We run goods transport inside small factories and warehouses, and build our own equipment. People still push boxes and totes between fixed roller conveyors. We need a self-driving mobile robot with a powered roller conveyor on top. It takes a load from one station, carries it and hands it over at the next.

It works indoors on dry concrete, among people, for whole shifts. Our sites have narrow aisles, short ramps and door sills. The stations' roller tops are 805 mm above the floor. Our charging docks have two power contacts, 55 mm apart in height and centred 159 mm above the floor. Midway between them in height lie two sensing contacts, 75 mm apart sideways.

We build 50 a year in a sheet-metal and welding shop. That number pays for no moulds or forming rolls.

| Need | Target or limit |
|---|---|
| Payload | 300 kg |
| Load footprint | 300 to 800 mm long, up to 600 mm wide |
| Handover of a load | 6 s at most |
| Travel speed | 1 m/s at least |
| Straight aisle | 900 mm wide |
| Turning on the spot | inside a 1,400 mm circle |
| Overall length | 1,100 mm at most |
| Own mass | 260 kg at most |
| Ramps and sills, laden | 8 %, 4 mm |
| Braking distance, laden, down the ramp | 1.0 m at most; the load stays on |
| Stopping position at a station | within 10 mm |
| Ready time on one charge, standing | 8 h at least |
| Full recharge | 3 h at most |
| Safety standard | EN ISO 3691-4 |

The designer's answer:

## What the loads and aisles fix

A 600 mm load needs some play, so the side guides stand 660 mm apart. With roller ends and frames outside them, the conveyor is 814 mm wide. That leaves 43 mm a side in the aisle. Ten 50 mm rollers at 90 mm pitch give an 860 mm bed for the 800 mm load, and a 300 mm load rests on at least three while it is carried.

I budget 230 kg for the robot, but work the drive sums with 537 kg laden, 7 kg over that. The weight is then 5,270 N. An 8 % ramp with 2 % rolling drag asks for 530 N of push. The base is 950 x 580 mm over its bumpers, narrower than the conveyor.

## Turning inside 1,400 mm

One steered drive with a fixed axle 370 mm behind the middle needs only one traction motor. But the robot then turns about that axle, and the far end of a guide sweeps a radius of √(870² + 344²) = 936 mm, a 1,870 mm circle. Two driven wheels on the middle line turn it about its centre. The conveyor's corners then sweep √(453² + 407²) = 609 mm, a 1,218 mm circle. Four swivel casters carry the ends.

## Keeping grip, empty and laden

Six wheels on a rigid frame lose contact at a ramp's foot. Sprung drive wheels are the usual answer. A laden stop at 1.7 m/s² needs 910 N, so at a friction of 0.5 the springs must press with 1,820 N. Of the empty robot's 2,260 N, that leaves 110 N for each caster.

I use levers instead. On each side a 12 mm rocker plate carries the front caster and the drive. A 10 mm lever carries the rear caster and bears on the drive through a bronze slide block. Both pivot midway, 185 mm from wheel and caster. The treads therefore carry half the weight, 2,630 N laden, wherever the load lies along the bed.

The wheel can move 21 mm either way against the casters. The foot of an 8 % ramp takes 370 x 0.08 / 2 = 15 mm. At the crest the pivots rise by half of that, which leaves about 30 - 15 / 2 = 22 mm under the floor plate. The pivots lie 66 mm above the floor, because a higher pivot lets braking unload the treads more. I estimate a loss of about one eighth, which leaves some 1,140 N of grip at a friction of 0.5.

In the hardest stop a leading caster sees an estimated 1,300 N, and its pivot twice that. The 20 mm C45 pin spans 107 mm: 2,600 x 107 / 4 / 785 = 89 MPa, even with the load at mid-span.

## Wheel drives

Each 180 mm wheel has to push 265 N, which is 265 x 0.09 = 24 N m. A 2.39 N m servo motor through a 20:1 planetary reducer gives 2.39 x 20 x 0.94 = 45 N m. At 1.2 m/s the motor turns at 2,550 rpm, under its rated 3,000. The reducer nests in the hub, and its bearings, rated at 4 kN, carry the wheel's 1,320 N. Both motors lie in line across the base, with 12 mm between their backs. Reducer, motor and wheel sit on one drive plate that slides out sideways.

## Stopping, with the load aboard

The spring brakes give 2 x 2.4 x 20 / 0.09 = 1,067 N. Down 8 %, gravity takes 421 N of that. The remaining 646 N slows 537 kg at 1.2 m/s², which is 0.60 m from 1.2 m/s.

The same brakes on the level give 2.0 m/s², so a 300 kg load pushes along the bed with 600 N. One motor roller with a 12 N m brake holds 12 / 0.025 = 480 N, which is too little. Two hold 960 N with the load centred over both halves of the bed, so I left out a load gate. Each drives its half, itself and four followers, through ribbed belts, eight in all. At 0.2 m/s an 800 mm load leaves the bed in about 4.2 s.

But a 300 mm load lying on one half has only 480 N against its 600, and could run off the end onto someone. So the control centres every load before the robot travels, by the photo eyes and the motor rollers' Hall sensors; a 300 mm load then lies on two rollers of each half.

## Rollers, stand and deck

On the way, 300 kg rests on three rollers at worst, 981 N each. A 50 x 1.5 mm tube over 720 mm then sees 981 x 720 / 4 / 2,690 = 66 MPa. At handover the end roller can carry it all: 197 MPa. The frames are cut from 2.5 mm sheet, with holes at 30 mm pitch, and folded. Legs and crossbeams are bought perforated channel, since 153 m a year does not pay for rolls.

The legs stand 80 mm outside the chassis walls. With 1,200 N on a leg in a stop, and a 150 mm strip of the 10 mm deck taking it, the stress is 1,200 x 80 / 2,500 = 38 MPa. A single 20 mm deck would be simpler than a 10 mm deck on an open frame. It adds about 31 kg, and on the 237 kg of the drive sums that makes 268 kg, over the mass limit.

## Making fifty a year

The chassis is laser-cut S235: an 8 mm floor and 6 mm walls, set by tabs and slots, welded, then tapped, reamed and coated. Tapping and reaming wait until the welds have stopped pulling. The covers are mostly 2 mm DC01 sheet, folded or rolled. Finger guards, light boxes, end caps and cover hooks are printed in nylon powder, which needs no mould. Fifty robots take only 100 m of guide and 90 m of frame cover, which pays for no extrusion dies. The guides are therefore 30 x 8 mm aluminium flat bar, faced with 6 mm HDPE sheet, and the frame covers are flat 2 mm aluminium sheet on printed hooks. Pins and pivot tubes are turned. Motors, reducers, wheels, casters, motor rollers, roller bearings, scanners and controllers are bought.

## Power, sensing and cables

The 48 V, 40 Ah lithium iron phosphate battery holds 1,920 Wh. All control loads together draw 6.1 A at 24 V, about 163 W with converter loss. With a tenth of the charge kept back, that lasts 10.6 h. The charger gives 16 A, of which the controls take 3.4 A. The used 36 Ah are then back in 36 / 12.6 = 2.9 h. The dock's power contacts meet copper pads that stay dead until the dock is sensed.

Two navigation scanners and two obstacle scanners share the four corners. A two-channel safety controller reads the obstacle scanners, bumpers and stop buttons. Two contactors in series cut drives and conveyor, while control power stays on.

The long looms run outside the chassis walls, clear of the hatch. The motor leads hang in free loops at the rockers. Each end cover has one plug behind a service loop, and the conveyor's loom plugs into the tower under the deck.

## Building and servicing it

The order is chassis, arms and casters, drives from the side, scanners, battery and electrics, covers, tower and deck, then stand and conveyor. The rollers are lowered between standing frames, outward from the motor rollers, each with its belt.

An end cover draws off lengthways, and two screws then free the charging plate or control panel behind it, to reach fuses or converters. The battery and servo drivers come out through a 716 x 304 mm hatch, but only after conveyor and deck are hoisted off. I accept that for parts that are seldom changed.

## Check against the brief

- Payload 300 kg: to be tested at full load; roller tubes (197 MPa) and deck (38) stay under S235's yield of 235 MPa, pivot pins (89) under normalised C45's 305.
- Load footprint: met, 660 mm between guides and an 860 mm bed.
- Roller tops: met, 805 mm.
- Handover: met for time, 4.2 s of 6. A 300 mm load tips into the gap unless the station's first roller lies within 150 mm of our last; the buyer has to confirm it.
- Speed: met, 1.2 m/s against 1.
- Aisle: met for width, 814 mm of 900. But 43 mm a side gives people no room, where EN ISO 3691-4 asks for 0.5 m; keeping them out has to be agreed with the buyer.
- Turning circle: met, 1,218 mm of 1,400.
- Length: met, 1,000 mm of 1,100 over the guides.
- Mass: to be weighed; the estimate is 230 to 238 kg of 260.
- Ramp: met, 24 N m needed of 45.
- Sill: to be tested. I estimate 820 N of push for 5 mm, 37 N m a wheel.
- Braking distance: 0.60 m by calculation; to be tested with reaction time and real floor friction.
- Load stays on: to be tested, with every load centred. The roller brakes then hold 960 N against 600; on one half of the bed a 300 mm load has only 480 N. The grip of the belts and of the boxes on the rollers is unproven. Boxes with a friction under 600 / 2,943 = 0.20, or about 0.5 / 2 = 0.25 when light and the wheels lock, would need a gate at each end.
- Stopping position: not shown; to be measured at a station.
- Ready time: not shown yet; the control loads alone last 10.6 h, and 8 h would allow another 50 W for the idle drives and conveyor, whose draw has to be measured.
- Whole shifts: open. Travel must come out of the same 50 W, but rolling laden takes 105 N x 1.2 m/s = 126 W; the buyer has to give the hours under way.
- Recharge: to be tested; 2.9 h at constant current leaves little for the slower end of the charge. If that runs past 3 h, charger and 20 A fuse must grow.
- Dock contacts: met, pads at the given places.
- EN ISO 3691-4: missed as drawn. The obstacle scanners look out more than 225 mm above the floor, over the standard's 200 mm test body lying there. They must move down and out into open corners of the covers, until they scan well below 200 mm and look past the stop buttons, charging plate and control panel; their place has to be worked out around the arms and lights. Neither this move, nor the sensors for the conveyor's height and the cover over the belts, named under the weak spots, are in the model below yet, and all three hold up its release. The rest is to be tested.
- Fifty a year: met without moulds, forming rolls or extrusion dies.

Weak spots remain. The conveyor overhangs the bumpers by 117 mm a side and the guides by 25 mm at each end, above the scan planes, so obstacles at that height can be hit first. The obstacle scanners' fields are set to reach past this overhang, but a further safety sensor at each end must watch the conveyor's height; its type has to be worked out. Sills of 10 mm are out of reach. Laden turns must stay under 0.5 m/s² sideways. A lightly laden robot that loses power at speed slides on locked wheels; its path has to be tested before release. The belts' backs are still open; a cover over them, between guide and frame, must be drawn first.

design.py (build123d, millimetres) builds the pieces and their assembly, and ends with product, the parts list, where each made piece names the folder of its shop programs. Its other words: bodies: what moves as one, the first standing still; joins: how the copies of a body hold; joints: a tree, each at 0 in the pose drawn; stops: copies that meet at the end of a range; loops: pins that close a linkage; couples: gears, screws, belts and cables; rolls: how it runs on the floor; cables: drawn only; order: each copy with the way it comes from, and how far; show: about six seconds of the product at work; along: threaded on before the wire is fixed; carries: the load of its use; yearly: how many are made in a year; spec: the ratings, loads, sizes and flows of such a product; drives: what moves each axis; tools: tool points with their payload. Part 1 of 4:

FILE: design.py
"""Roller conveyor mobile robot: a differential-drive base, 950 x 580, under a ten-roller conveyor for 300 kg."""
import math
from functools import cache

from build123d import *


# Fasteners: pitch, clearance hole, socket key
PITCH = {3: 0.5, 4: 0.7, 5: 0.8, 6: 1, 8: 1.25, 10: 1.5}
CLEAR = {3: 3.4, 4: 4.5, 5: 5.5, 6: 6.6, 8: 9, 10: 11}
KEY, CAP_KEY = {3: 2, 4: 2.5, 5: 3, 6: 4, 8: 5}, {3: 2.5, 4: 3, 5: 4, 6: 5, 8: 6, 10: 8}
SINK = 2.24  # head of an ISO 10642 screw, in diameters
LEAD_IN = 0.5
EDGE_BREAK = 0.3  # on the cut edges that a hand meets

# Covers
BODY_X, BODY_Y, BODY_R = 460, 275, 75
CORNER = (BODY_X - BODY_R, BODY_Y - BODY_R)
UNDERSIDE, SHOULDER = 30, 230
SKIN, SEAM = 2, 0.5
SEAM_LOW_X, SEAM_HIGH_X, SEAM_STEP_Z = 325, 355, 215
COVER_SCREW_Z, COVER_SCREW_X, COVER_SCREW_Y, COVER_HOLE = 70, 345, 160, 6
PANEL_SCREW_X, PANEL_SCREW_TOP = 315, 214
SKIRT_T, SKIRT_TOP, SKIRT_TIP_Z, SKIRT_SLOPE, SKIRT_R = 3, 108, 57, 30, 100
SKIRT_SCREW_X, SKIRT_SCREW_Z = 210, (66, 96)
BUMPER_T, BUMPER_H, BUMPER_END, BUMPER_GROOVE, BUMPER_RIB_PITCH = 15, 25, 287, 2, 5
RAIL_T, RAIL_H, RAIL_Z, RAIL_END = 3, 15, 43, 330
RAIL_SCREW_Y, BUMPER_LEAD_Y, NUT_NOTCH = (-140, 0, 140), 179, 14
COVER_PLUG, COVER_PLUG_AT = (36, 44, 20), (138, 157)
LIGHT_Z, LIGHT_H, LIGHT_TAIL, LENS_T = 113, 16, 11, 3
LIGHT_BACK, LIGHT_BOX_H, LIGHT_ROOM, LIGHT_SCREWS = 34, 22, (88, 12), 102
LIGHT_BOARD, BOARD_T = (112, 20), 1.6
STOP_Y, STOP_Z, CUP_D, CUP_DEEP, CUP_R, STOP_HOLE, STOP_TRAVEL = 155, 178, 70, 20, 4, 16.2, 4
TOWER_X, TOWER_Y, TOWER_CUT, TOWER_LAP, TOWER_GAP = 385, 200, 60, 4, 1
TOWER_SCREW_X, TOWER_SCREW_Y = (-250, 0, 200), (-90, 90)
SOCKET_Z, SOCKET_X, SOCKET_HOLE, SOCKET_SCREW = 258, (246, 276, 306), 24, (9.5, -12)  # D-size panel cut-out
SOCKET_PLATE, SOCKET_PLATE_T = (94, 36), 3
CHARGE_SOCKET_D, CHARGE_SOCKET_SCREW, CHARGE_SOCKET_FLANGE = 28, (12, -13), 7
ANTENNA_X, ANTENNA_HOLE = (-255, 255), 10.5

# Charging face and control panel
FACE_Z, FACE_W, FACE_H, FACE_T, FACE_SCREW_Y = 159, 220, 95, 12, 90
LONG_PAD, LONG_PAD_Z, LONG_PAD_SCREW = (150, 20), 27.5, 65
SHORT_PAD, SHORT_PAD_Y, SHORT_PAD_SCREW = (50, 16), 37.5, 15
PAD_T, PAD_SUNK, PAD_R, PAD_PLAY, FACE_BORE = 4, 3, 3, 0.3, (10, 5)
STUD_HEAD, PAD_STUD_L = 10.4, 20  # ISO 7046 M5
SLEEVE_D, SLEEVE_HOLE = 8, 8.2
PANEL_T, PANEL_LAP, SWITCH_Y, SPEAKER_Y, SPEAKER_SCREWS, BUTTON_Z = 3, 4, -45, 45, 42, 20
KNOB_D, KNOB_H, SWITCH_SUNK, SWITCH_SCREWS, SWITCH_FLANGE_T = 44, 16, 10, 48, 8
BRACKET_T, BRACKET_FOOT, BRACKET_SCREW = 5, 36, (422, 88)

# Scanners
SCANNER_X, NAV_Y, GUARD_Y, STAND_Z = 397, 208, 215, 178
NAV_W, NAV_TOP, NAV_WINDOW_TOP, NAV_CAP_TOP, NAV_SCREWS = 80, 228, 276, 290, 44
GUARD_W, GUARD_TOP, GUARD_WINDOW_TOP, GUARD_CAP_TOP, GUARD_SCREWS = 50, 225, 258, 266, 40
STAND_W, STAND_HEEL, STAND_TOE, STAND_FOOT, STAND_SCREW_X, STAND_SCREW_Z = 68, 285, 431, 136, (295, 325), 149

# Deck
DECK_TOP, DECK_T, DECK_BEVEL = 305, 10, 1
DECK_Z = DECK_TOP - DECK_T
BAR_X = 208
DECK_SCREWS = [(i * x, j * y) for x, y in ((133, 158), (BAR_X, 78)) for i in (-1, 1) for j in (-1, 1)]
BAR_W, BAR_L, BAR_SCREW_Y, HATCH = 36, 356, 165, (716, 304)

# Chassis
FLOOR_T, PLATE_T, FRAME_T = 8, 6, 10
FLOOR_TOP = UNDERSIDE + FLOOR_T
INSIDE_X, INSIDE_Y = BODY_X - SKIN, BODY_Y - SKIN
FRAME_Z = DECK_Z - FRAME_T
WALL_Y, WALL_END, BULKHEAD_X, BULKHEAD_TOP = 154, 345, 274, 215
TOP_RAIL_X, TOP_RAIL_W, TOP_RAIL_Y = 228, 42, 173
FRAME_SCREWS = [(x, j * 179) for x in (-165, 0, 165) for j in (-1, 1)]
BAY_X, BAY_Y, MOTOR_BAY_X, SPINE_Y = 95, 172, 46, 22
SILL_X, END_PLATE_Y = (160, 356), 172
WING_TOP, WALL_HEEL, WALL_NOTCH_Z, SHELF_WAIST = 68, 300, 124, 100  # room for the arms and their casters to swing
TAB, TAB_DEEP, TAB_PLAY = 40, 5, 0.2  # tabs and slots set the plates for welding
WALL_TABS, RAIL_TABS, BULKHEAD_TABS, END_TABS, SILL_TAB = (-230, -120, 120, 230), (-80, 80), (-70, 70), (-80, 80), 240
SHELF_BACK_TABS, SHELF_FRONT_TABS = (-80, 80), (-50, 50)
CASTER_X, CASTER_Y, CASTER_H, CASTER_D, CASTER_TRAIL, CASTER_SCREWS, CASTER_HOLE = 370, 166, 100, 75, 24, 70, 148
CASTER_PLATE, CASTER_PLATE_T, CASTER_TURN = 90, 5, 45  # the plates stand cornerwise, as far out as the lights allow
SHELF_TOP = CASTER_H + FLOOR_T

# Wheel drives
WHEEL_D, WHEEL_W, WHEEL_FACE, TREAD_T = 180, 50, 258, 15
AXLE_Z = WHEEL_D / 2
HUB_WEB, HUB_RECESS, HUB_RIM, HUB_RECESS_D = 8, 6, 8, 120
DRIVE_Y, DRIVE_T, DRIVE_BOSS = 188, 12, 126
OUTPUT_FACE = WHEEL_FACE - HUB_RECESS - HUB_WEB - DRIVE_Y
REDUCER_RATIO, REDUCER_NOSE, REDUCER_FLANGE, REDUCER_FLANGE_T, REDUCER_PCD, REDUCER_BACK = 20, 90, 118, 8, 109, 50  # size 090 flange reducer, two stages, 106 long
OUTPUT_PILOT, OUTPUT_PCD, DOWEL_D, DOWEL_HOLE = 32, 50, 6, 6.3
WHEEL_DOWEL_L, DOWEL_GRIP = 14, 0.03  # ISO 2338 h8: tight in the hub, and sliding in the flange's H7 hole
MOTOR_W, MOTOR_PILOT, MOTOR_PCD, MOTOR_SHAFT, MOTOR_FLANGE_T = 80, 70, 90, 19, 10  # 80-frame servo flange
INPUT_Z, INPUT_BORE_L = 5 - REDUCER_BACK, 26
CLAMP_D, CLAMP_L, CLAMP_SLIT, CLAMP_ROOM = 46, 14, 1.5, 2  # the slit collar of the reducer's input hub
CLAMP_SCREW_AT, CLAMP_BORE = (-15.5, 6, INPUT_Z + CLAMP_L / 2), 10.5
ACCESS_AT, ACCESS_D, ACCESS_PITCH, ACCESS_PLUG_L, ACCESS_COLLAR = (CLAMP_SCREW_AT[0], MOTOR_W / 2, CLAMP_SCREW_AT[2]), 12, 1.5, 12, (17, 3)  # DIN 908
MOTOR_L, BRAKE_L, ENCODER_L, ENCODER_D = 80, 32, 20, 56
MOTOR_PLUGS = {"motor": (50, 0, -62), "brake": (50, 0, -96), "encoder": (50, 0, -122)}

# Bogies. On each side a rocker carries the wheel drive and the front caster, and a lever carries the rear caster and bears on the drive.
# Both turn midway between wheel and caster, so that the treads carry half the weight, whatever the payload and wherever it lies along the bed.
PIVOT_X, PIVOT_Z, SWING = CASTER_X / 2, 66, 3.3  # the wheel moves 21 either way against the casters; the foot or crest of a 10 % slope takes 18.5
ROCKER_T, LEVER_T, CASTER_PAD_T = 12, 10, 10
ARM_Y = DRIVE_Y - ROCKER_T
ARM_LOW, ARM_TOP, ARM_EYE, ARM_KNEE, ARM_TIP, ARM_TIP_H = 57, 145, 50, 320, 395, 12
LAP_X, LAP_SCREW_X, LAP_SCREW_Z, LAP_DOWEL_L = (90, 156), (106, 140), (73, 129), 20
LUG_Z, LUG_D, FORK_H, FORK_JAW, FORK_SLOT, FORK_R = 175, 36, 45, 10, (72, 20), 4.5
LEVER_HOLES = [(65, LUG_Z), (290, 120)]  # they hold it down while its slot is milled
SHOULDER_D, SHOULDER_L, SHOULDER_THREAD, SHOULDER_NECK, SHOULDER_HEAD = 10, 16, 13, (6.25, 2.8), (16, 7)  # ISO 7379
BLOCK_L, BLOCK_R, BLOCK_PLAY, BLOCK_FLOAT = 28, 2, 0.1, 0.2  # it slides 12.6 either way
PIN_D, PIN_PLAY, PIN_SPIGOT, SPIGOT_PLAY, PIN_SHORT, PIN_TAP, PIN_WASHER = 20, 0.04, 12, 0.02, 0.3, 15, (6.4, 17, 3)
BUSH_D, BUSH_L, BUSH_FLANGE, BUSH_FLOAT = 23, 16.5, 1.5, 0.4
PIN_SPAN = INSIDE_Y - WALL_Y - 2 * PLATE_T  # from the wall to the sill
TUBE_D, TUBE_COLLAR, TUBE_L, PIVOT_Y = 34, 38, PIN_SPAN - 2 * (BUSH_FLANGE + BUSH_FLOAT), WALL_Y + PLATE_T + PIN_SPAN / 2
BUFFER_D, BUFFER_H, BUFFER_STUD, BUFFER_REACH = 30, 15, 8, 55

# Battery and electrics
BATTERY_X, BATTERY, STRAP_W, STRAP_SCREW_Y, STRAP_SCREWS = -170, (200, 250, 200), 80, 140, 50
BATTERY_PLAY, FOAM_T, FOAM_FITTED, TRAY_Y = 1, 6, 4, 147
POWER_PLATE_X, POWER_PLATE = 167, (200, 290)
POWER_PLATE_TOP = FLOOR_TOP + PLATE_T
POWER_PLATE_SCREWS = [(POWER_PLATE_X + i * 89, j * 135) for i in (-1, 1) for j in (-1, 1)]
POST_H, CONTROL_PLATE_T, CONTROL_PLATE_X, CONTROL_PLATE = 130, 4, 101, (324, 236)
POSTS = [(x, j * 108) for x in (-54, 78, 256) for j in (-1, 1)]
CONTROL_Z = FLOOR_TOP + POST_H + CONTROL_PLATE_T
EAR_T = 5
DRIVER_Y, DRIVER, DRIVER_SCREWS = 90, (116, 84, 40), (128, 60)
CONTACTOR_X, CONTACTOR_H, CONTACTOR_SCREWS = (138, 196), 58, 52
RETURN_X, CHARGE_CONTACTOR_Y, HOLDER_SCREWS = 250, 23, 92
PRECHARGE_X, PRECHARGE, PRECHARGE_SCREWS = 96, (30, 56, 30), 68
COMPUTER_X, COMPUTER, COMPUTER_SCREWS = 12, (110, 160, 42), (80, 174)
SAFETY_X, SAFETY, SAFETY_SCREWS = 222, (70, 130, 42), 144
IMU_AT, IMU, IMU_SCREWS = (128, 95), (32, 30, 16), 44
BOARD_X, BOARD, BOARD_SCREWS, BOARD_LIFT = 128, (90, 130), (80, 120), 10
CONVERTER_AT, CONVERTER = (345, 60), (80, 74, 32)  # at the other end, the fuse holders take the same holes
BATTERY_PLUGS, POLE_H = {"plus": (-70, -85), "minus": (70, 85), "CAN": (70, -85)}, 8
CONTACTOR_STUDS, CONTACTOR_COIL_Y, HOLDER_STUDS, HOLDER_STUD_TOP = 20, 14, 64, 30
SWITCH_DEEP, SWITCH_STUDS, RESET_DEEP, SPEAKER_DEEP, STOP_DEEP, SOCKET_DEEP, ANTENNA_DEEP = 46, 28, 26, 32, 28, 22, 10
NAV_PLUG, GUARD_PLUG = (-52, -20, 25), (-42, 0, 25)

# Keyed plugs, by their places on each unit's top
PORT_H = 6
DRIVER_PORTS = {"motor": (-22, 0), "encoder": (-22, 28), "brake": (-22, -28), "plus": (12, 0), "minus": (46, 0), "CAN": (20, 28), "torque off": (20, -28), "logic": (46, 28)}
PRECHARGE_PORTS = {"in": (0, -18), "coil": (0, 0), "out": (0, 18)}
COMPUTER_PORTS = {name: (i * 45, 18 * k - 63) for i, column in (
    (-1, ("front scanner", "dock 1", "dock 2", "battery", "left driver", "right driver", "antenna 1", "antenna 2")),
    (1, ("socket 1", "socket 2", "socket 3", "supply", "board", "safety", "rear scanner", "inertial"))) for k, name in enumerate(column)}
SAFETY_PORTS = {name: (i * 22, 17 * k - 51) for i, column in (
    (-1, ("left driver", "charger", "supply", "computer", "cover 1", "scanner 1", "right driver")),
    (1, ("scanner 2", "cover 2", "contactor 1", "reset", "contactor 2", "release", "precharge"))) for k, name in enumerate(column)}
CONVERTER_PORTS = {"plus": (-29, 14), "minus": (-29, -14), "out": (29, -22)}
BOARD_PORTS = {name: (i * 36, 19 * k - 47.5) for i, column in (
    (-1, ("lights 1", "charging", "computer", "signals", "loom", "right driver")),
    (1, ("lights 2", "sounder", "supply", "safety", None, "left driver"))) for k, name in enumerate(column) if name}
LIGHT_PORT = (0, 0)

# Legs and crossbeams
GRID = 30
STRUT_W, STRUT_H, STRUT_T, STRUT_WEB, STRUT_DROP, STRUT_MOUTH = 60, 40, 2, 42, 3, 41
BEAD_HALF, BEAD_SLOPE, STRUT_HOLE, STRUT_WINDOW = 4.5, 60, 8.4, (13, 14)
LEG_X, LEG_Y, LEG_Z, BEAM_L = 360, 240, 322, 810
FOOT_T, FOOT_X, FOOT_Y, TONGUE_W, TONGUE_TOP = 4, 305, 184, 36, 355
FOOT_SLOT, FOOT_SLOT_X, FOOT_SLOT_Y, FOOT_BOLT_SPAN, FOOT_BOLT_L = (28, 10), (326, 356), 222, 18, 14
STRETCHER_W, STRETCHER_T, STRETCHER_L = 40, 2, 2 * LEG_X - STRUT_W
LOOM_D, LOOM_SLOT, LOOM_AT, LOOM_EXIT, LOOM_ENTRY = 6, 12, (352, 249), (-290, 264), (-300, 388.5)
LOOM_PLUG_D, LOOM_HOLE, SMALL_PLUG_D, EYE_HOLE = 15, 18, 9, 12  # M12 and M8 plugs, and the holes that they pass
M12_HOLE, M12_FACE, M12_TAIL, M12_REACH, M12_ELBOW = 16.2, 4, 15, 8.5, (29, 0, 21.5)  # M12 connector, IEC 61076-2-111

# Conveyor
SIDE_Z, SIDE_H, SIDE_L, SIDE_Y, SIDE_W, SIDE_T, SIDE_LIP = 686, 115, 900, 372, 33, 2.5, 12
SIDE_TOP = SIDE_Z + SIDE_H
SIDE_HOLE_Y, SIDE_HOLE_Z, SIDE_SLOT_Z, SIDE_SLOT, AXLE_SLOT, SIDE_NOTCH = 390, 705, (726, 746), (14, 9), 8.5, 7
SIDE_COVER_T, END_CAP_T, PEG_X, PEG_HOLE = 2, 3, 442, 5
HOOK_X, HOOK_L = (-400, 0, 400), 40
EDGE_NOTCH_X, EDGE_NOTCH_W = 390, 20
BARB, SNAP_PLAY = 0.7, 0.3
ROLLERS, ROLLER_PITCH, ROLLER_D, ROLLER_WALL, ROLLER_Z = 10, 90, 50, 1.5, 780
ROLLER_X = [(k - (ROLLERS - 1) / 2) * ROLLER_PITCH for k in range(ROLLERS)]
DRIVEN = (3, 6)  # the fourth and the seventh roller hold the motors, each for its half of the bed
BELTED = [k for k in range(ROLLERS - 1) if k + 1 != ROLLERS // 2]  # rollers with a belt to the next
STUD_HEX, STUD_D, STUD_L, STUD_SLOT, STUD_NUT = 11, 12, 14.5, 12.4, (18, 6)  # motor roller's 11 mm hexagon shaft, threaded M12 x 1
TORQUE_PLATE, TORQUE_T, TORQUE_SCREWS, TORQUE_PLAY = (110, 24), 5, 90, 0.15
ROLLER_END, HEAD_L, CAP_L = 368, 33, 7
PLUG_L, PLUG_GRIP, PLUG_LEAD_IN = 20, 0.09, 1.5
ROLLER_TUBE_L = 2 * ROLLER_END - HEAD_L - CAP_L
HEAD_D, HEAD_FLANGE, CAP_FLANGE, CAP_BOSS = 43, 4, 3, 40
RIB_PITCH, GROOVES, GROOVE_FIRST, GROOVE_DEEP, GROOVE_FLOOR, GROOVE_ANGLE = 2.34, 9, 5, 2, 0.6, 40  # PJ profile, ISO 9982
BELT_RIBS, BELT_BACK = 3, 1.5
NIP_GAP, NIP_H, NIP_DEEP, NIP_WALL, NIP_SCREW_DROP = 4, 34, 31, 2, 6
NIP_X = [ROLLER_X[k] + ROLLER_PITCH / 2 for k in BELTED]
SHAFT_D, AXLE_THREAD, ROLLER_BORE = 15, 22, 26
SLEEVE_HUB, SLEEVE_L, SLEEVE_GRIP, LABYRINTH_D, LABYRINTH_DEEP, END_FLOAT = 20, 12, 0.04, 31, 3, 0.4  # round a 6002 bearing
TIE_D, TIE_X = 20, 375
GUIDE_L, GUIDE_H, GUIDE_Y, GUIDE_Z, FACING_T = 1000, 60, 330, 841, 6
GUIDE_RAIL_H, GUIDE_BACK = 30, 14  # flat bar 30 x 8 behind the facing
FACING_SCREW_X, FACING_BORE, FACING_GROWTH = (-460, -230, 0, 230, 460), (9, 3), 2
GUIDE_BOLT_X = {-1: (-300, 360), 1: (-390, 270)}
HOLDER_T, HOLDER_WEB, HOLDER_H, HOLDER_TOE, HOLDER_FOOT, HOLDER_NOTCH, HOLDER_SPARE = 5, 44, 60, 13, (-11, 15), 22, 28
CARD_X, CARD_Z, CARD, CARD_SCREWS = 0, 736, (160, 57, 22), 180
CARD_PORTS = {name: (i * (CARD[0] / 2 + PORT_H), j * 18, LOOM_ENTRY[1] - SIDE_Y - SIDE_T)
              for name, i, j in (("loom", -1, -1), ("roller 1", -1, 0), ("eye 1", -1, 1), ("roller 2", 1, 0), ("eye 2", 1, 1))}
EYE, EYE_SCREWS, EYE_THREAD, EYE_LEAD_X = (12, 32, 20), 25, 6, 345

BASE = (Align.CENTER, Align.CENTER, Align.MIN)
HANG = (Align.CENTER, Align.CENTER, Align.MAX)
FROM_LOW = (Align.CENTER, Align.MIN)
FROM_LEFT = (Align.MIN, Align.CENTER)
X, Y, Z = Vector(1, 0, 0), Vector(0, 1, 0), Vector(0, 0, 1)


def outline(points):
    """A flat outline through its corners."""
    with BuildSketch() as flat:
        with BuildLine():
            Polyline(*points, close=True)
        make_face()
    return flat.sketch


def mirrored(half):
    """The corners of an outline that is symmetric about its upright axis."""
    return [*half, *[(-u, v) for u, v in reversed(half)]]


def bent(points, t, radius):
    """The section of a strip t thick, whose middle runs through points, with one inside radius."""
    way = [Vector(*p) for p in points]
    normals = [Z.cross(b - a).normalized() for a, b in zip(way, way[1:])]
    mitres = [normals[0], *[(m + n) / (1 + m.dot(n)) for m, n in zip(normals, normals[1:])], normals[-1]]
    faces = {side: [p + m * (side * t / 2) for p, m in zip(way, mitres)] for side in (1, -1)}
    with BuildSketch() as strip:
        add(outline(faces[1] + faces[-1][::-1]))
        for k, (m, n) in enumerate(zip(normals, normals[1:]), 1):
            for side in faces:
                fillet(strip.vertices().sort_by_distance(faces[side][k])[0], radius if side * m.cross(n).Z > 0 else radius + t)
    return strip.sketch


def turned(points):
    """The half section (radius, height) of a round piece."""
    return Plane.XZ * outline(points)


def octagon(inset):
    """The corners of the tower's plan, drawn in by inset, anticlockwise from the near side."""
    x, y, cut = TOWER_X - inset, TOWER_Y - inset, TOWER_CUT - inset * (2 - math.sqrt(2))
    return [(x - cut, -y), (x, cut - y), (x, y - cut), (x - cut, y), (cut - x, y), (-x, y - cut), (-x, cut - y), (cut - x, -y)]


def grid(du, dv, at=(0, 0)):
    """The corners of a rectangular hole pattern."""
    return [(at[0] + i * du / 2, at[1] + j * dv / 2) for i in (-1, 1) for j in (-1, 1)]


def ring(pcd, count, start=0):
    """The holes on a pitch circle."""
    turns = [math.radians(start + 360 * k / count) for k in range(count)]
    return [(pcd / 2 * math.cos(a), pcd / 2 * math.sin(a)) for a in turns]


def facing(at, way):
    """A place whose z axis points along way, with its x axis level."""
    return Location(Plane(at, x_dir=Y if abs(Vector(way).X) > 0.99 else X, z_dir=way))


def cut_edges(piece, at):
    """The edges round the side of a sheet, or the end of a profile, on which that point lies, over all its bends."""
    neighbours = {}
    for face in piece.faces():
        for edge in face.edges():
            neighbours.setdefault(edge, []).append(face)
    side, edges = [piece.faces().sort_by_distance(at)[0]], []
    for face in side:
        for edge in face.edges():
            other = next(f for f in neighbours[edge] if f != face)
            if face.normal_at(edge @ 0.5).dot(other.normal_at(edge @ 0.5)) < 0.99:
                edges.append(edge)
            elif other not in side:
                side.append(other)
    return edges


def brushed(blank, width, *sides):
    """A piece too long for the tumbler, with the edges broken round each side that a hand meets; a width of 0 leaves it as cut."""
    with BuildPart() as piece:
        add(blank)
        if width:
            chamfer([edge for at in sides for edge in cut_edges(piece.part, at)], width)
    return piece.part


REDUCER_HOLES, OUTPUT_HOLES, MOTOR_HOLES = ring(REDUCER_PCD, 8, 22.5), ring(OUTPUT_PCD, 6, 30), ring(MOTOR_PCD, 4, 45)
DOWEL_AT = (OUTPUT_PCD / 2, 0)
CASTER_HOLES = ring(CASTER_SCREWS * math.sqrt(2), 4, 45 + CASTER_TURN)
BUFFER_HOLES = [(i * BUFFER_REACH - PIVOT_X, j * (ARM_Y + ROCKER_T / 2)) for j in (-1, 1) for i in (-1, 1)]
LAP_SCREWS, LAP_DOWELS = [(-x, z) for x in LAP_SCREW_X for z in LAP_SCREW_Z], [(-x, sum(LAP_SCREW_Z) / 2) for x in LAP_SCREW_X]
STRAP_HOLES = grid(STRAP_SCREWS, 2 * STRAP_SCREW_Y, (BATTERY_X, 0))
CONVERTER_HOLES = [(CONVERTER_AT[0] + i * HOLDER_SCREWS / 2, j * CONVERTER_AT[1]) for j in (-1, 1) for i in (-1, 1)]
DRIVER_HOLES = [p for j in (-1, 1) for p in grid(*DRIVER_SCREWS, (POWER_PLATE_X, j * DRIVER_Y))]
CONTACTOR_HOLES = [(x, j * CONTACTOR_SCREWS / 2) for x in CONTACTOR_X for j in (-1, 1)]
RETURN_HOLES = [(x, j * span / 2) for x, span in ((RETURN_X, HOLDER_SCREWS), (PRECHARGE_X, PRECHARGE_SCREWS)) for j in (-1, 1)]
CHARGE_HOLES = grid(CONTACTOR_SCREWS, 2 * CHARGE_CONTACTOR_Y, (CONVERTER_AT[0], 0))
CONTROL_HOLES = [*grid(*COMPUTER_SCREWS, (COMPUTER_X, 0)), *[(SAFETY_X, j * SAFETY_SCREWS / 2) for j in (-1, 1)],
                 *[(IMU_AT[0] + i * IMU_SCREWS / 2, IMU_AT[1]) for i in (-1, 1)]]
BAR_SCREWS = grid(2 * BAR_X, 2 * BAR_SCREW_Y)
FOOT_BOLTS = [(x, y + k * FOOT_BOLT_SPAN / 2) for x, y in grid(2 * FOOT_SLOT_X[0], 2 * FOOT_SLOT_Y) for k in (-1, 1)]  # in the slot that a driver reaches from above
PAD_SCREWS = [*grid(2 * LONG_PAD_SCREW, 2 * LONG_PAD_Z), *[(i * (SHORT_PAD_Y - SHORT_PAD_SCREW), 0) for i in (-1, 1)]]
PAD_STUDS = [(0, LONG_PAD_Z), (0, -LONG_PAD_Z), *[(i * (SHORT_PAD_Y + SHORT_PAD_SCREW), 0) for i in (-1, 1)]]


# ---------------------------------------------------------------- chassis

def tabs(places, z):
    """Tabs under a plate's edge at that height."""
    with BuildSketch() as row:
        with Locations([(u, z - TAB_DEEP) for u in places]):
            Rectangle(TAB, TAB_DEEP, align=FROM_LOW)
    return row.sketch


def tab_slots(places, wide, turn=0):
    with BuildSketch() as row:
        with Locations(places):
            Rectangle(TAB + 2 * TAB_PLAY, wide, rotation=turn)
    return row.sketch


def make_floor(edge=EDGE_BREAK):
    slot = PLATE_T + 2 * TAB_PLAY
    with BuildPart() as floor:
        with BuildSketch():
            RectangleRounded(2 * INSIDE_X - 2, 2 * INSIDE_Y - 2, BODY_R - SKIN - 1)
            with Locations((0, BODY_Y), (0, -BODY_Y)):
                RectangleRounded(2 * BAY_X, 2 * (BODY_Y - BAY_Y), 10, mode=Mode.SUBTRACT)  # wheel bays
                RectangleRounded(2 * MOTOR_BAY_X, 2 * (BODY_Y - SPINE_Y), 10, mode=Mode.SUBTRACT)  # the motors dip in here at full droop
            with Locations(grid(2 * CASTER_X, 2 * CASTER_Y)):
                Circle(CASTER_HOLE / 2, mode=Mode.SUBTRACT)
            along = [(x, j * y) for xs, y in ((WALL_TABS, WALL_Y + PLATE_T / 2), ((-SILL_TAB, SILL_TAB), INSIDE_Y - PLATE_T / 2)) for x in xs for j in (-1, 1)]
            across = [(i * x, y) for x, ys in ((BULKHEAD_X + PLATE_T / 2, BULKHEAD_TABS), (INSIDE_X - PLATE_T / 2, END_TABS)) for y in ys for i in (-1, 1)]
            add([tab_slots(along, slot), tab_slots(across, slot, 90)], mode=Mode.SUBTRACT)
            with Locations(STRAP_HOLES + BUFFER_HOLES):
                Circle(8 / 2, mode=Mode.SUBTRACT)
            with Locations(POSTS + POWER_PLATE_SCREWS):
                Circle(5 / 2, mode=Mode.SUBTRACT)
        extrude(amount=FLOOR_T)
    return brushed(floor.part, edge, (0, 0, 0))


def make_wall():
    rail_z = FRAME_Z - FRAME_T
    with BuildPart() as wall:
        with BuildSketch(Plane.XZ):
            add(outline(mirrored([(BULKHEAD_X, FLOOR_TOP), (BULKHEAD_X, SHELF_TOP), (WALL_HEEL, SHELF_TOP), (WALL_HEEL, WALL_NOTCH_Z), (WALL_END, WALL_NOTCH_Z),
                                  (WALL_END, FRAME_Z), (TOP_RAIL_X + SEAM, FRAME_Z), (TOP_RAIL_X + SEAM, rail_z)])))
            add([tabs(WALL_TABS, FLOOR_TOP), tabs(RAIL_TABS, rail_z + TAB_DEEP)])
            with Locations((0, FLOOR_TOP)):
                RectangleRounded(130, 240, 25, mode=Mode.SUBTRACT)  # arch for the motor
            with Locations((-170, 145), (170, 145)):
                RectangleRounded(130, 90, 20, mode=Mode.SUBTRACT)
            with Locations((-PIVOT_X, PIVOT_Z), (PIVOT_X, PIVOT_Z)):
                Circle(PIN_SPIGOT / 2, mode=Mode.SUBTRACT)
            with Locations([(i * x, STAND_SCREW_Z) for i in (-1, 1) for x in STAND_SCREW_X]):
                Circle(CLEAR[5] / 2, mode=Mode.SUBTRACT)
            with Locations((-115, 237), (115, 237)):
                RectangleRounded(170, 50, 15, mode=Mode.SUBTRACT)  # ways for the looms
            with Locations((-SOCKET_X[1], 248), (SOCKET_X[1], 248)):
                RectangleRounded(96, 46, 12, mode=Mode.SUBTRACT)
        extrude(amount=PLATE_T / 2, both=True)
    return wall.part


def make_top_rail():
    with BuildPart() as rail:
        with BuildSketch():
            RectangleRounded(2 * TOP_RAIL_X, TOP_RAIL_W, 3)
            add(tab_slots([(x, WALL_Y - TOP_RAIL_Y) for x in RAIL_TABS], 2 * (PLATE_T + TAB_PLAY)), mode=Mode.SUBTRACT)
            with Locations([(x, y - TOP_RAIL_Y) for x, y in FRAME_SCREWS + BAR_SCREWS if y > 0]):
                Circle(8 / 2, mode=Mode.SUBTRACT)
        extrude(amount=FRAME_T)
    return rail.part


def make_bulkhead():
    """Its wings pass under the arms to the sills."""
    wide, shoulder = INSIDE_Y - PLATE_T, WALL_Y + PLATE_T
    with BuildPart() as bulkhead:
        with BuildSketch(Plane.YZ):
            add(outline(mirrored([(wide, FLOOR_TOP), (wide, WING_TOP), (shoulder, WING_TOP), (shoulder, SHELF_TOP), (WALL_Y, SHELF_TOP), (WALL_Y, BULKHEAD_TOP)])))
            add(tabs(BULKHEAD_TABS, FLOOR_TOP))
            add(tab_slots([(y, SHELF_TOP + FLOOR_T) for y in SHELF_BACK_TABS], 4 * FLOOR_T), mode=Mode.SUBTRACT)
            with Locations((0, 156)):
                RectangleRounded(250, 76, 20, mode=Mode.SUBTRACT)
        extrude(amount=PLATE_T)
    return bulkhead.part


def make_shelf():
    """It ties the end plate to the bulkhead and the walls, and is waisted between the casters' pads."""
    back, front, wide = BULKHEAD_X + PLATE_T, INSIDE_X - PLATE_T, WALL_Y + PLATE_T
    half = [(back, wide), (WALL_HEEL, wide), (WALL_HEEL + wide - SHELF_WAIST, SHELF_WAIST), (front - END_PLATE_Y + SHELF_WAIST, SHELF_WAIST), (front, END_PLATE_Y)]
    with BuildPart() as shelf:
        with BuildSketch():
            add(outline([*[(x, -y) for x, y in half], *reversed(half)]))
            with Locations([(back, y) for y in SHELF_BACK_TABS] + [(front, y) for y in SHELF_FRONT_TABS]):
                Rectangle(2 * TAB_DEEP, TAB)
            with Locations([(BRACKET_SCREW[0], j * BRACKET_SCREW[1]) for j in (-1, 1)]):
                Circle(6 / 2, mode=Mode.SUBTRACT)
            with Locations(CONVERTER_HOLES + CHARGE_HOLES):
                Circle(4 / 2, mode=Mode.SUBTRACT)
        extrude(amount=FLOOR_T)
    return shelf.part


def make_end_plate():
    with BuildPart() as plate:
        with BuildSketch(Plane.YZ):
            with Locations((0, FLOOR_TOP)):
                Rectangle(2 * END_PLATE_Y, SHELF_TOP - FLOOR_TOP, align=FROM_LOW)
            add(tabs(END_TABS, FLOOR_TOP))
            add(tab_slots([(y, SHELF_TOP) for y in SHELF_FRONT_TABS], 2 * FLOOR_T), mode=Mode.SUBTRACT)
            with Locations((COVER_SCREW_Y, COVER_SCREW_Z), (-COVER_SCREW_Y, COVER_SCREW_Z)):
                Circle(5 / 2, mode=Mode.SUBTRACT)
            with Locations([(y, FLOOR_TOP) for y in RAIL_SCREW_Y]):
                SlotOverall(2 * NUT_NOTCH, NUT_NOTCH, rotation=90, mode=Mode.SUBTRACT)  # for the bumper's nuts
        extrude(amount=-PLATE_T)
    return plate.part


def make_sill():
    horn, top = 12, PANEL_SCREW_TOP + 9
    with BuildPart() as sill:
        with BuildSketch(Plane.XZ) as flat:
            add(outline([(SILL_X[0], FLOOR_TOP), (SILL_X[1], FLOOR_TOP), (SILL_X[1], SHELF_TOP + 8), (PANEL_SCREW_X + horn, SHELF_TOP + 8), (PANEL_SCREW_X + horn, top),
                         (PANEL_SCREW_X - horn, top), (PANEL_SCREW_X - 3 * horn, SHELF_TOP + 8), (SILL_X[0], SHELF_TOP + 8)]))
            fillet(flat.vertices().filter_by_position(Axis.Y, SHELF_TOP, top), 4)
            add(tabs([SILL_TAB], FLOOR_TOP))
            with Locations((PANEL_SCREW_X, COVER_SCREW_Z), (PANEL_SCREW_X, PANEL_SCREW_TOP), (COVER_SCREW_X, COVER_SCREW_Z)):
                Circle(5 / 2, mode=Mode.SUBTRACT)
            with Locations([(SKIRT_SCREW_X, z) for z in SKIRT_SCREW_Z]):
                Circle(4 / 2, mode=Mode.SUBTRACT)
            with Locations((PIVOT_X, PIVOT_Z)):
                Circle(PIN_D / 2, mode=Mode.SUBTRACT)
            with Locations((SILL_X[1], FLOOR_TOP)):
                RectangleRounded(2 * (SILL_X[1] - COVER_SCREW_X) + NUT_NOTCH, 2 * NUT_NOTCH, 4, mode=Mode.SUBTRACT)  # the bumper's nut slides out with the cover
        extrude(amount=PLATE_T / 2, both=True)
    return sill.part


def tower_screws():
    """Each screw of the tower's halves: its place on the tower's face, and the way that this looks."""
    half = [((x, -TOWER_Y), -Y) for x in TOWER_SCREW_X] + [((-TOWER_X, y), -X) for y in TOWER_SCREW_Y]
    return [(Vector(i * x, i * y, 0), way * i) for i in (1, -1) for (x, y), way in half]


def make_deck_frame():
    with BuildPart() as frame:
        with BuildSketch() as flat:
            add(outline(octagon(SKIN)))
            fillet(flat.vertices(), 6)
            RectangleRounded(*HATCH, 40, mode=Mode.SUBTRACT)
            with GridLocations(2 * BAR_X, 0, 2, 1):
                RectangleRounded(BAR_W + 2 * SEAM, BAR_L + 2 * SEAM, 4 + SEAM, mode=Mode.SUBTRACT)
            with Locations([p for p in DECK_SCREWS if abs(p[0]) != BAR_X]):
                Circle(5 / 2, mode=Mode.SUBTRACT)
        extrude(amount=FRAME_T)
        with Locations([(x, y, FRAME_T) for x, y in FRAME_SCREWS]):
            CounterSinkHole(CLEAR[8] / 2, SINK * 8 / 2, counter_sink_angle=90)
        with Locations([facing(at - way * SKIN + Z * FRAME_T / 2, way) for at, way in tower_screws()]):
            Hole(4 / 2, 10)
    return frame.part


def make_deck_bar():
    """It bridges the frame's hatch under the deck, and comes out to let the battery or the electrics through."""
    with BuildPart() as bar:
        with BuildSketch():
            RectangleRounded(BAR_W, BAR_L, 4)
            with Locations([(0, y) for x, y in DECK_SCREWS if x == BAR_X]):
                Circle(5 / 2, mode=Mode.SUBTRACT)
        extrude(amount=FRAME_T)
        with Locations([(0, j * BAR_SCREW_Y, FRAME_T) for j in (-1, 1)]):
            CounterSinkHole(CLEAR[8] / 2, SINK * 8 / 2, counter_sink_angle=90)
    return bar.part


def make_deck(edge=EDGE_BREAK):
    with BuildPart() as deck:
        with BuildSketch():
            RectangleRounded(2 * BODY_X, 2 * BODY_Y, BODY_R)
        extrude(amount=DECK_T)
        chamfer(deck.edges().group_by(Axis.Z)[-1], DECK_BEVEL)
        with BuildSketch():
            with Locations(FOOT_BOLTS):
                Circle(8 / 2)
            with Locations((-LOOM_AT[0], BODY_Y)):
                SlotCenterToCenter(2 * (BODY_Y - LOOM_AT[1]), LOOM_SLOT, rotation=90)  # the loom is laid in from the edge
        extrude(amount=DECK_T, mode=Mode.SUBTRACT)
        with Locations([(x, y, DECK_T) for x, y in DECK_SCREWS]):
            CounterSinkHole(CLEAR[5] / 2, SINK * 5 / 2, counter_sink_angle=90)
    return brushed(deck.part, edge, (0, 0, 0))



def arm(inner):
    """The side of an arm in its place at the rear: its eye, its reach over the caster, and the corners of its inner end from top to bottom."""
    heel, seat = PIVOT_X + BUFFER_REACH + BUFFER_D / 2, CASTER_H + CASTER_PAD_T
    with BuildSketch() as side:
        add(outline([(PIVOT_X, ARM_LOW), (heel, ARM_LOW), (heel + seat - ARM_LOW, seat), (ARM_TIP, seat), (ARM_TIP, seat + ARM_TIP_H), (ARM_KNEE, ARM_TOP), *inner]))
        add(tabs([CASTER_X], seat))
        with Locations((PIVOT_X, PIVOT_Z)):
            Circle(ARM_EYE / 2)
            Circle(TUBE_D / 2 + 0.15, mode=Mode.SUBTRACT)
    return side.sketch


def make_rocker_plate():
    """In its place at the front. Its straight underside meets a buffer at each end of its swing."""
    with BuildPart() as plate:
        with BuildSketch(Plane.XZ):
            add(mirror(arm([(LAP_X[0], ARM_TOP), (LAP_X[0], ARM_LOW)]), Plane.YZ, mode=Mode.PRIVATE))
            with Locations(LAP_SCREWS):
                Circle(10 / 2, mode=Mode.SUBTRACT)
            with Locations(LAP_DOWELS):
                Circle(DOWEL_D / 2, mode=Mode.SUBTRACT)
        extrude(amount=ROCKER_T / 2, both=True)
    return plate.part


def fork_slot():
    with BuildSketch() as slot:
        RectangleRounded(*FORK_SLOT, FORK_R)
    return slot.sketch


def make_lever_plate():
    """Its inner end rises over the reducer, and bears on the slide block."""
    low, tip, flank = LUG_Z - FORK_SLOT[1] / 2 - FORK_JAW, -FORK_SLOT[0] / 2 - FORK_JAW, ARM_EYE / 2 / math.sqrt(2)
    root = PIVOT_X - flank - (low - PIVOT_Z + flank)
    with BuildPart() as plate:
        with BuildSketch(Plane.XZ) as side:
            add(arm([(PIVOT_X, ARM_TOP), (root, low + FORK_H), (tip, low + FORK_H), (tip, low), (root, low), (PIVOT_X - flank, PIVOT_Z - flank)]))
            fillet(side.vertices().group_by(Axis.X)[0], FORK_JAW)
            with Locations((0, LUG_Z)):
                add(fork_slot(), mode=Mode.SUBTRACT)
            with Locations(LEVER_HOLES):
                Circle(CLEAR[6] / 2, mode=Mode.SUBTRACT)
        extrude(amount=LEVER_T / 2, both=True)
    return plate.part


def make_drive_plate():
    """It holds the reducer and the slide block, and is bolted to the rocker, so that the whole drive comes off sideways."""
    with BuildPart() as plate:
        with BuildSketch(Plane.XZ) as side:
            add(outline([(0, ARM_LOW), (0, ARM_TOP), (-LAP_X[1], ARM_TOP), (-LAP_X[1], ARM_LOW)]))
            fillet(side.vertices().group_by(Axis.X)[0], 5)
            with Locations((0, LUG_Z)):
                SlotCenterPoint((0, (AXLE_Z - LUG_Z) / 2), (0, 0), LUG_D)
                Circle(8 / 2, mode=Mode.SUBTRACT)
            with Locations((0, AXLE_Z)):
                Circle(DRIVE_BOSS / 2)
                Circle(REDUCER_NOSE / 2, mode=Mode.SUBTRACT)
                with Locations(REDUCER_HOLES):
                    Circle(5 / 2, mode=Mode.SUBTRACT)
            with Locations(LAP_SCREWS):
                Circle(CLEAR[10] / 2, mode=Mode.SUBTRACT)
            with Locations(LAP_DOWELS):
                Circle(DOWEL_HOLE / 2, mode=Mode.SUBTRACT)
        extrude(amount=DRIVE_T / 2, both=True)
    return plate.part


def make_caster_pad():
    """About the swivel's axis. The tab of either arm is set against its slot's inner side."""
    with BuildPart() as plate:
        with BuildSketch():
            RectangleRounded(CASTER_PLATE, CASTER_PLATE, 10, rotation=CASTER_TURN)
            add(tab_slots([(0, ARM_Y + ROCKER_T / 2 - CASTER_Y)], ROCKER_T + 2 * TAB_PLAY), mode=Mode.SUBTRACT)
            with Locations(CASTER_HOLES):
                Circle(8 / 2, mode=Mode.SUBTRACT)
        extrude(amount=CASTER_PAD_T)
    return plate.part


def make_rocker_tube():
    """Its collar, toward the wall, sets either arm square and in place."""
    with BuildPart() as tube:
        Cylinder(TUBE_D / 2, TUBE_L)
        with Locations((0, 0, -TUBE_L / 2)):
            Cylinder(TUBE_COLLAR / 2, TUBE_L / 2 + ARM_Y - PIVOT_Y, align=BASE)
        Hole(BUSH_D / 2)
        ends = tube.edges().group_by(Axis.Z)
        chamfer(ends[0] + ends[-1], 1)
    return tube.part


def make_pivot_pin():
    """From its shoulder, which a screw draws against the wall; its other end lies in the sill, and is tapped for a puller."""
    with BuildPart() as pin:
        Cylinder((PIN_D - PIN_PLAY) / 2, PIN_SPAN + PLATE_T - PIN_SHORT, align=BASE)
        chamfer(pin.edges().filter_by(GeomType.CIRCLE), 1)
        Cylinder((PIN_SPIGOT - SPIGOT_PLAY) / 2, PLATE_T - PIN_SHORT, align=HANG)
        chamfer(pin.edges().group_by(Axis.Z)[0], LEAD_IN)
        with Locations((0, 0, PIN_SHORT - PLATE_T), (0, 0, PIN_SPAN + PLATE_T - PIN_SHORT)):
            Hole(6 / 2, PIN_TAP)
    return pin.part


def make_slide_block():
    """From the face that lies on the drive plate. It is greased, and turns on the shoulder screw."""
    with BuildPart() as block:
        with BuildSketch():
            RectangleRounded(BLOCK_L, FORK_SLOT[1] - BLOCK_PLAY, BLOCK_R)
        extrude(amount=SHOULDER_L - BLOCK_FLOAT)
        chamfer(block.edges().group_by(Axis.Z)[-1], 1)
        Hole(SHOULDER_D / 2)
        chamfer(block.edges().filter_by(lambda e: e.is_closed).sort_by(Axis.Z)[-1], LEAD_IN)
    return block.part


def make_shoulder_screw():
    with BuildPart() as bolt:
        with Locations((0, 0, SHOULDER_L)):
            Cylinder(SHOULDER_HEAD[0] / 2, SHOULDER_HEAD[1], align=BASE)
        chamfer(bolt.edges().group_by(Axis.Z)[-1], LEAD_IN)
        with BuildSketch(Plane.XY.offset(SHOULDER_L + SHOULDER_HEAD[1])):
            RegularPolygon(KEY[8] / 2, 6, major_radius=False)
        extrude(amount=-4.2, mode=Mode.SUBTRACT)
        Cylinder((SHOULDER_D - PIN_PLAY) / 2, SHOULDER_L, align=BASE)
        Cylinder(SHOULDER_NECK[0] / 2, SHOULDER_NECK[1], align=HANG)
        with Locations((0, 0, -SHOULDER_THREAD)):
            Cylinder(8 / 2, SHOULDER_THREAD - SHOULDER_NECK[1], align=BASE)
        chamfer(bolt.edges().group_by(Axis.Z)[0], LEAD_IN)
    return bolt.part


def make_buffer():
    with BuildPart() as buffer:
        Cylinder(BUFFER_D / 2, BUFFER_H, align=BASE)
        Cylinder(8 / 2, BUFFER_STUD, align=HANG)
    return buffer.part

def make_hub():
    """From its outer face."""
    with BuildPart() as hub:
        Cylinder(WHEEL_D / 2 - TREAD_T, WHEEL_W, align=HANG)
        Cylinder(HUB_RECESS_D / 2, HUB_RECESS, align=HANG, mode=Mode.SUBTRACT)
        with Locations((0, 0, -HUB_RECESS - HUB_WEB)):
            Cylinder(WHEEL_D / 2 - TREAD_T - HUB_RIM, WHEEL_W, align=HANG, mode=Mode.SUBTRACT)
        Hole(OUTPUT_PILOT / 2)
        chamfer(hub.edges().filter_by(GeomType.CIRCLE).group_by(SortBy.RADIUS)[0].sort_by(Axis.Z)[0], LEAD_IN)
        with Locations(OUTPUT_HOLES):
            Hole(CLEAR[6] / 2)
        with Locations((*DOWEL_AT, -HUB_RECESS)):
            CounterSinkHole((DOWEL_D - DOWEL_GRIP) / 2, DOWEL_D / 2 + LEAD_IN, counter_sink_angle=90)
    return hub.part


def make_tread():
    with BuildPart() as tread:
        Cylinder(WHEEL_D / 2, WHEEL_W, align=HANG)
        fillet(tread.edges().filter_by(GeomType.CIRCLE), 2)
        Hole(WHEEL_D / 2 - TREAD_T)
    return tread.part


def make_reducer_housing():
    """From the face that bears on the drive plate."""
    with BuildPart() as housing:
        Cylinder(REDUCER_NOSE / 2, OUTPUT_FACE - 6, align=BASE)
        chamfer(housing.edges().group_by(Axis.Z)[-1], 3)
        Cylinder(REDUCER_FLANGE / 2, REDUCER_FLANGE_T, align=HANG)
        with Locations(REDUCER_HOLES):
            Hole(CLEAR[5] / 2)
        with BuildSketch():
            RectangleRounded(MOTOR_W, MOTOR_W, 8)
        extrude(amount=-REDUCER_BACK)
        with Locations((0, 0, -REDUCER_BACK)):
            Hole(MOTOR_PILOT / 2, 4)
            Hole(CLAMP_D / 2 + CLAMP_ROOM, REDUCER_BACK + INPUT_Z + CLAMP_L + CLAMP_ROOM)
            Hole(32 / 2, 36)
            with Locations(MOTOR_HOLES):
                Hole(6 / 2, 14)
        with Locations(facing(ACCESS_AT, Y)):
            Cylinder(ACCESS_D / 2, ACCESS_AT[1] - CLAMP_SCREW_AT[1], align=HANG, mode=Mode.SUBTRACT)  # the driver's way to the clamp screw
        with Locations((0, 0, OUTPUT_FACE)):
            Hole(64.2 / 2, 22)
        Hole(12.2 / 2)
    return housing.part


def make_reducer_output():
    with BuildPart() as output:
        with Locations((0, 0, OUTPUT_FACE)):
            Cylinder(64 / 2, 21.9, align=HANG)
            Cylinder(OUTPUT_PILOT / 2 - 0.01, HUB_WEB - 1, align=BASE)
            with Locations(OUTPUT_HOLES):
                Hole(6 / 2, 12)
            with Locations(DOWEL_AT):
                CounterSinkHole(DOWEL_D / 2, DOWEL_D / 2 + LEAD_IN, 8, 90)
        Hole(12.4 / 2, OUTPUT_FACE - 12)  # the carrier lies round the sun shaft
        chamfer(output.edges().group_by(Axis.Z)[-1], LEAD_IN)
    return output.part


def make_reducer_input():
    """The motor's keyed shaft slides into its hub, and a screw across the slit draws the collar shut."""
    behind = (Align.MAX, Align.CENTER, Align.MIN)
    with BuildPart() as sun:
        with Locations((0, 0, INPUT_Z)):
            Cylinder(CLAMP_D / 2, CLAMP_L, align=BASE)
            Cylinder(31.8 / 2, 30.9, align=BASE)
            Cylinder(12 / 2, OUTPUT_FACE + REDUCER_BACK - 17.2, align=BASE)
            Cylinder(MOTOR_SHAFT / 2, INPUT_BORE_L, align=BASE, mode=Mode.SUBTRACT)
            with Locations((MOTOR_SHAFT / 2, 0, 0)):
                Box(5.6, 6, INPUT_BORE_L, align=BASE, mode=Mode.SUBTRACT)  # DIN 6885 keyway
            Box(CLAMP_D, CLAMP_SLIT, CLAMP_L, align=behind, mode=Mode.SUBTRACT)
            with Locations((0, 0, CLAMP_L)):
                Box(CLAMP_D, CLAMP_D, CLAMP_SLIT, align=behind, mode=Mode.SUBTRACT)  # the cross cut frees the jaws
        with Locations(facing(CLAMP_SCREW_AT, Y)):
            Cylinder(CLAMP_BORE / 2, CLAMP_D / 2, align=BASE, mode=Mode.SUBTRACT)
            Hole(CLEAR[6] / 2, CLAMP_SCREW_AT[1])
            Hole(6 / 2)
    return sun.part


def make_reducer_plug():
    """From the underside of its collar."""
    with BuildPart() as plug:
        Cylinder(ACCESS_D / 2, ACCESS_PLUG_L, align=HANG)
        chamfer(plug.edges().group_by(Axis.Z)[0], 1)
        with BuildSketch():  # the thread's run-out
            Circle(ACCESS_D)
            Circle(ACCESS_D / 2 - 0.8 * ACCESS_PITCH, mode=Mode.SUBTRACT)
        extrude(amount=-1.5 * ACCESS_PITCH, mode=Mode.SUBTRACT)
        Cylinder(ACCESS_COLLAR[0] / 2, ACCESS_COLLAR[1], align=BASE)
        chamfer(plug.edges().group_by(Axis.Z)[-1], LEAD_IN)
        with BuildSketch(Plane.XY.offset(ACCESS_COLLAR[1])):
            RegularPolygon(6 / 2, 6, major_radius=False)
        extrude(amount=-7, mode=Mode.SUBTRACT)
    return plug.part


def motor_section():
    with BuildSketch() as section:
        Rectangle(MOTOR_W, MOTOR_W)
        with Locations(grid(MOTOR_W, MOTOR_W)):
            RectangleRounded(30, 30, 6, mode=Mode.SUBTRACT)  # room for the flange's screws
    return section.sketch


def make_motor_case():
    """From its flange's face."""
    with BuildPart() as case:
        with BuildSketch():
            RectangleRounded(MOTOR_W, MOTOR_W, 8)
            with Locations(MOTOR_HOLES):
                Circle(CLEAR[6] / 2, mode=Mode.SUBTRACT)
        extrude(amount=-MOTOR_FLANGE_T)
        extrude(motor_section(), MOTOR_L, dir=-Z)
        Cylinder(MOTOR_PILOT / 2 - 0.01, 3, align=BASE)
        with Locations(facing(MOTOR_PLUGS["motor"], X)):
            Cylinder(16 / 2, 20, align=HANG)
        Hole(MOTOR_SHAFT / 2 + 0.05)
        with Locations((0, 0, -MOTOR_L / 2)):
            Cylinder(41 / 2, 60.2, mode=Mode.SUBTRACT)
    return case.part


def make_motor_rotor():
    with BuildPart() as rotor:
        with Locations((0, 0, 30)):
            Cylinder(MOTOR_SHAFT / 2, 30 + MOTOR_L + BRAKE_L - 1, align=HANG)
        chamfer(rotor.edges().group_by(Axis.Z)[-1], 1)
        with Locations((0, 0, -MOTOR_L / 2)):
            Cylinder(40 / 2, 60)
        with Locations((MOTOR_SHAFT / 2, 0, 17)):
            Box(5, 6, 20)  # key
    return rotor.part


def make_motor_brake():
    with BuildPart() as brake:
        extrude(Plane.XY.offset(-MOTOR_L) * motor_section(), BRAKE_L, dir=-Z)
        with Locations(facing(MOTOR_PLUGS["brake"], X)):
            Cylinder(12 / 2, 20, align=HANG)
        Hole(MOTOR_SHAFT / 2 + 0.05)
    return brake.part


def make_motor_encoder():
    with BuildPart() as encoder:
        with Locations((0, 0, -MOTOR_L - BRAKE_L)):
            Cylinder(ENCODER_D / 2, ENCODER_L, align=HANG)
        fillet(encoder.edges().group_by(Axis.Z)[0], 4)
        with Locations(facing(MOTOR_PLUGS["encoder"], X)):
            Cylinder(12 / 2, 26, align=HANG)
    return encoder.part


def make_bush():
    with BuildPart() as bush:
        Cylinder(BUSH_D / 2, BUSH_L - BUSH_FLANGE, align=HANG)
        chamfer(bush.edges().group_by(Axis.Z)[0], LEAD_IN)
        Cylinder(30 / 2, BUSH_FLANGE, align=BASE)
        Hole(PIN_D / 2)
    return bush.part


def make_caster_plate():
    """The caster's plate and fork stand on the floor, about the swivel's axis."""
    with BuildPart() as plate:
        with BuildSketch(Plane.XY.offset(CASTER_H)):
            RectangleRounded(CASTER_PLATE, CASTER_PLATE, 10)
            with Locations(grid(CASTER_SCREWS, CASTER_SCREWS)):
                Circle(CLEAR[8] / 2, mode=Mode.SUBTRACT)
        extrude(amount=-CASTER_PLATE_T)
        with Locations((0, 0, CASTER_H)):
            Cylinder(62 / 2, 12, align=HANG)
            Cylinder(24 / 2, 19, align=HANG)
    return plate.part


def make_caster_fork():
    with BuildPart() as fork:
        with BuildSketch(Plane.XZ):
            add(outline([(-24, CASTER_H - 20), (CASTER_TRAIL - 14, CASTER_D / 2 - 6), (CASTER_TRAIL + 15, CASTER_D / 2), (30, CASTER_H - 20)]))
            with Locations((CASTER_TRAIL, CASTER_D / 2)):
                Circle(16)
                Circle(16.1 / 2, mode=Mode.SUBTRACT)
        extrude(amount=6.5, both=True)
        with Locations((0, 0, CASTER_H - 12)):
            Cylinder(66 / 2, 9, align=HANG)
            Hole(24.1 / 2, 7.5)
    return fork.part


def make_caster_wheels():
    with BuildPart() as wheels:
        with Locations((0, 0, -16.6), (0, 0, 16.6)):
            Cylinder(CASTER_D / 2, 20)
        fillet(wheels.edges().filter_by(GeomType.CIRCLE), 3)
        with Locations((0, 0, -26.6), (0, 0, 26.6)):
            Hole(52 / 2, 3)
        Cylinder(16 / 2, 52)
    return wheels.part


# ---------------------------------------------------------------- covers

def wrap(offset, t, end_x):
    """The section of a strip t thick that runs round one end, its inside offset from the covers' outside."""
    x, y = BODY_X + offset + t / 2, BODY_Y + offset + t / 2
    return bent([(end_x, -y), (x, -y), (x, y), (end_x, y)], t, BODY_R + offset)


def light_window(height, tail):
    """The light's slot round a corner, about the corner's centre."""
    with BuildPart() as window:
        for plane, way in ((Plane.YZ, X), (Plane.XZ, Y)):
            with BuildSketch(plane, mode=Mode.PRIVATE) as slot:
                with Locations((-tail, 0)):
                    SlotOverall(2 * BODY_R, height, align=FROM_LEFT)
            extrude(slot.sketch, 2 * BODY_R, dir=way)
    return window.part


def make_cover_wall(edge=EDGE_BREAK):
    with BuildPart() as wall:
        extrude(Plane.XY.offset(UNDERSIDE) * wrap(-SKIN, SKIN, SEAM_LOW_X + SEAM), SHOULDER - SKIN - UNDERSIDE, dir=Z)
        with Locations((SEAM_HIGH_X + SEAM, 0, SEAM_STEP_Z - SEAM)):
            Box(BODY_R, 3 * BODY_Y, BODY_R, align=(Align.MAX, Align.CENTER, Align.MIN), mode=Mode.SUBTRACT)
        with Locations(Location((*CORNER, LIGHT_Z)), Location((CORNER[0], -CORNER[1], LIGHT_Z), -90)):
            add(light_window(LIGHT_H, LIGHT_TAIL), mode=Mode.SUBTRACT)
        with BuildSketch(Plane.YZ.offset(BODY_X)):
            with Locations((0, FACE_Z)):
                RectangleRounded(FACE_W + 2, FACE_H + 2, 2)
            with Locations((-STOP_Y, STOP_Z)):
                Circle(CUP_D / 2)
            with Locations((COVER_SCREW_Y, COVER_SCREW_Z), (-COVER_SCREW_Y, COVER_SCREW_Z)):
                Circle(COVER_HOLE / 2)
            with Locations([(y, RAIL_Z) for y in RAIL_SCREW_Y]):
                Circle(CLEAR[4] / 2)
            with Locations((BUMPER_LEAD_Y, RAIL_Z)):
                Circle(7 / 2)
        extrude(amount=-SKIN, mode=Mode.SUBTRACT)
        with Locations(facing((COVER_SCREW_X, 0, COVER_SCREW_Z), Y)):
            Hole(COVER_HOLE / 2)
        with Locations(facing((COVER_SCREW_X, 0, RAIL_Z), Y)):
            Hole(CLEAR[4] / 2)
    return brushed(wall.part, edge, (BODY_X, 0, COVER_SCREW_Z), (INSIDE_X, 0, COVER_SCREW_Z))


def make_cover_top(edge=EDGE_BREAK):
    with BuildPart() as top:
        with BuildSketch():
            RectangleRounded(2 * BODY_X, 2 * BODY_Y, BODY_R)
            with Locations((SEAM_HIGH_X + SEAM, 0)):
                Rectangle(BODY_X, 3 * BODY_Y, align=FROM_LEFT, mode=Mode.INTERSECT)
            add(outline(octagon(TOWER_LAP)), mode=Mode.SUBTRACT)
            with Locations((SCANNER_X - NAV_W / 2, NAV_Y)):
                RectangleRounded(2 * NAV_W + 4, NAV_W + 4, 14, mode=Mode.SUBTRACT)
            with Locations((SCANNER_X - NAV_W / 2, -GUARD_Y)):
                SlotOverall(2 * NAV_W + 4, NAV_W, mode=Mode.SUBTRACT)
        extrude(amount=-SKIN)
    return brushed(top.part, edge, (SCANNER_X, 0, 0))


def make_stop_cup():
    """From the face that the button stands on."""
    with BuildPart() as cup:
        revolve(Plane.XZ * bent([(STOP_HOLE / 2, -SKIN / 2), (CUP_D / 2 + SKIN / 2, -SKIN / 2), (CUP_D / 2 + SKIN / 2, CUP_DEEP - SKIN)], SKIN, CUP_R), Axis.Z)
    return cup.part


def arch(rise):
    """The outline of the skirt between the seams, its top raised by rise."""
    tip = SEAM_LOW_X - SEAM
    crest = tip - (SKIRT_TOP - SKIRT_TIP_Z) / math.tan(math.radians(SKIRT_SLOPE))
    with BuildSketch() as flat:
        add(outline(mirrored([(tip, UNDERSIDE), (tip, SKIRT_TIP_Z + rise), (crest, SKIRT_TOP + rise)])))
        fillet(flat.vertices().group_by(Axis.Y)[-1], SKIRT_R)
    return flat.sketch


def make_side_panel(edge=EDGE_BREAK):
    y, z = BODY_Y - SKIN / 2, SHOULDER - SKIN / 2
    with BuildPart() as panel:
        extrude(Plane.YZ * bent([(y, UNDERSIDE), (y, z), (WALL_Y, z)], SKIN, SKIN), SEAM_HIGH_X - SEAM, both=True)
        extrude(Plane.XY.offset(SHOULDER) * outline(octagon(TOWER_LAP)), SKIN, dir=-Z, mode=Mode.SUBTRACT)
        with Locations([(i * (SEAM_LOW_X - SEAM + BODY_R / 2), y, SEAM_STEP_Z + SEAM) for i in (-1, 1)]):
            Box(BODY_R, 2 * SKIN, SHOULDER, align=HANG, mode=Mode.SUBTRACT)
        with Locations([facing((i * PANEL_SCREW_X, y, h), Y) for i in (-1, 1) for h in (COVER_SCREW_Z, PANEL_SCREW_TOP)]):
            Hole(COVER_HOLE / 2, SKIN)
        extrude(Plane.XZ.offset(-y) * arch(SEAM), SKIN, both=True, mode=Mode.SUBTRACT)
    return brushed(panel.part, edge, (0, BODY_Y, FACE_Z))
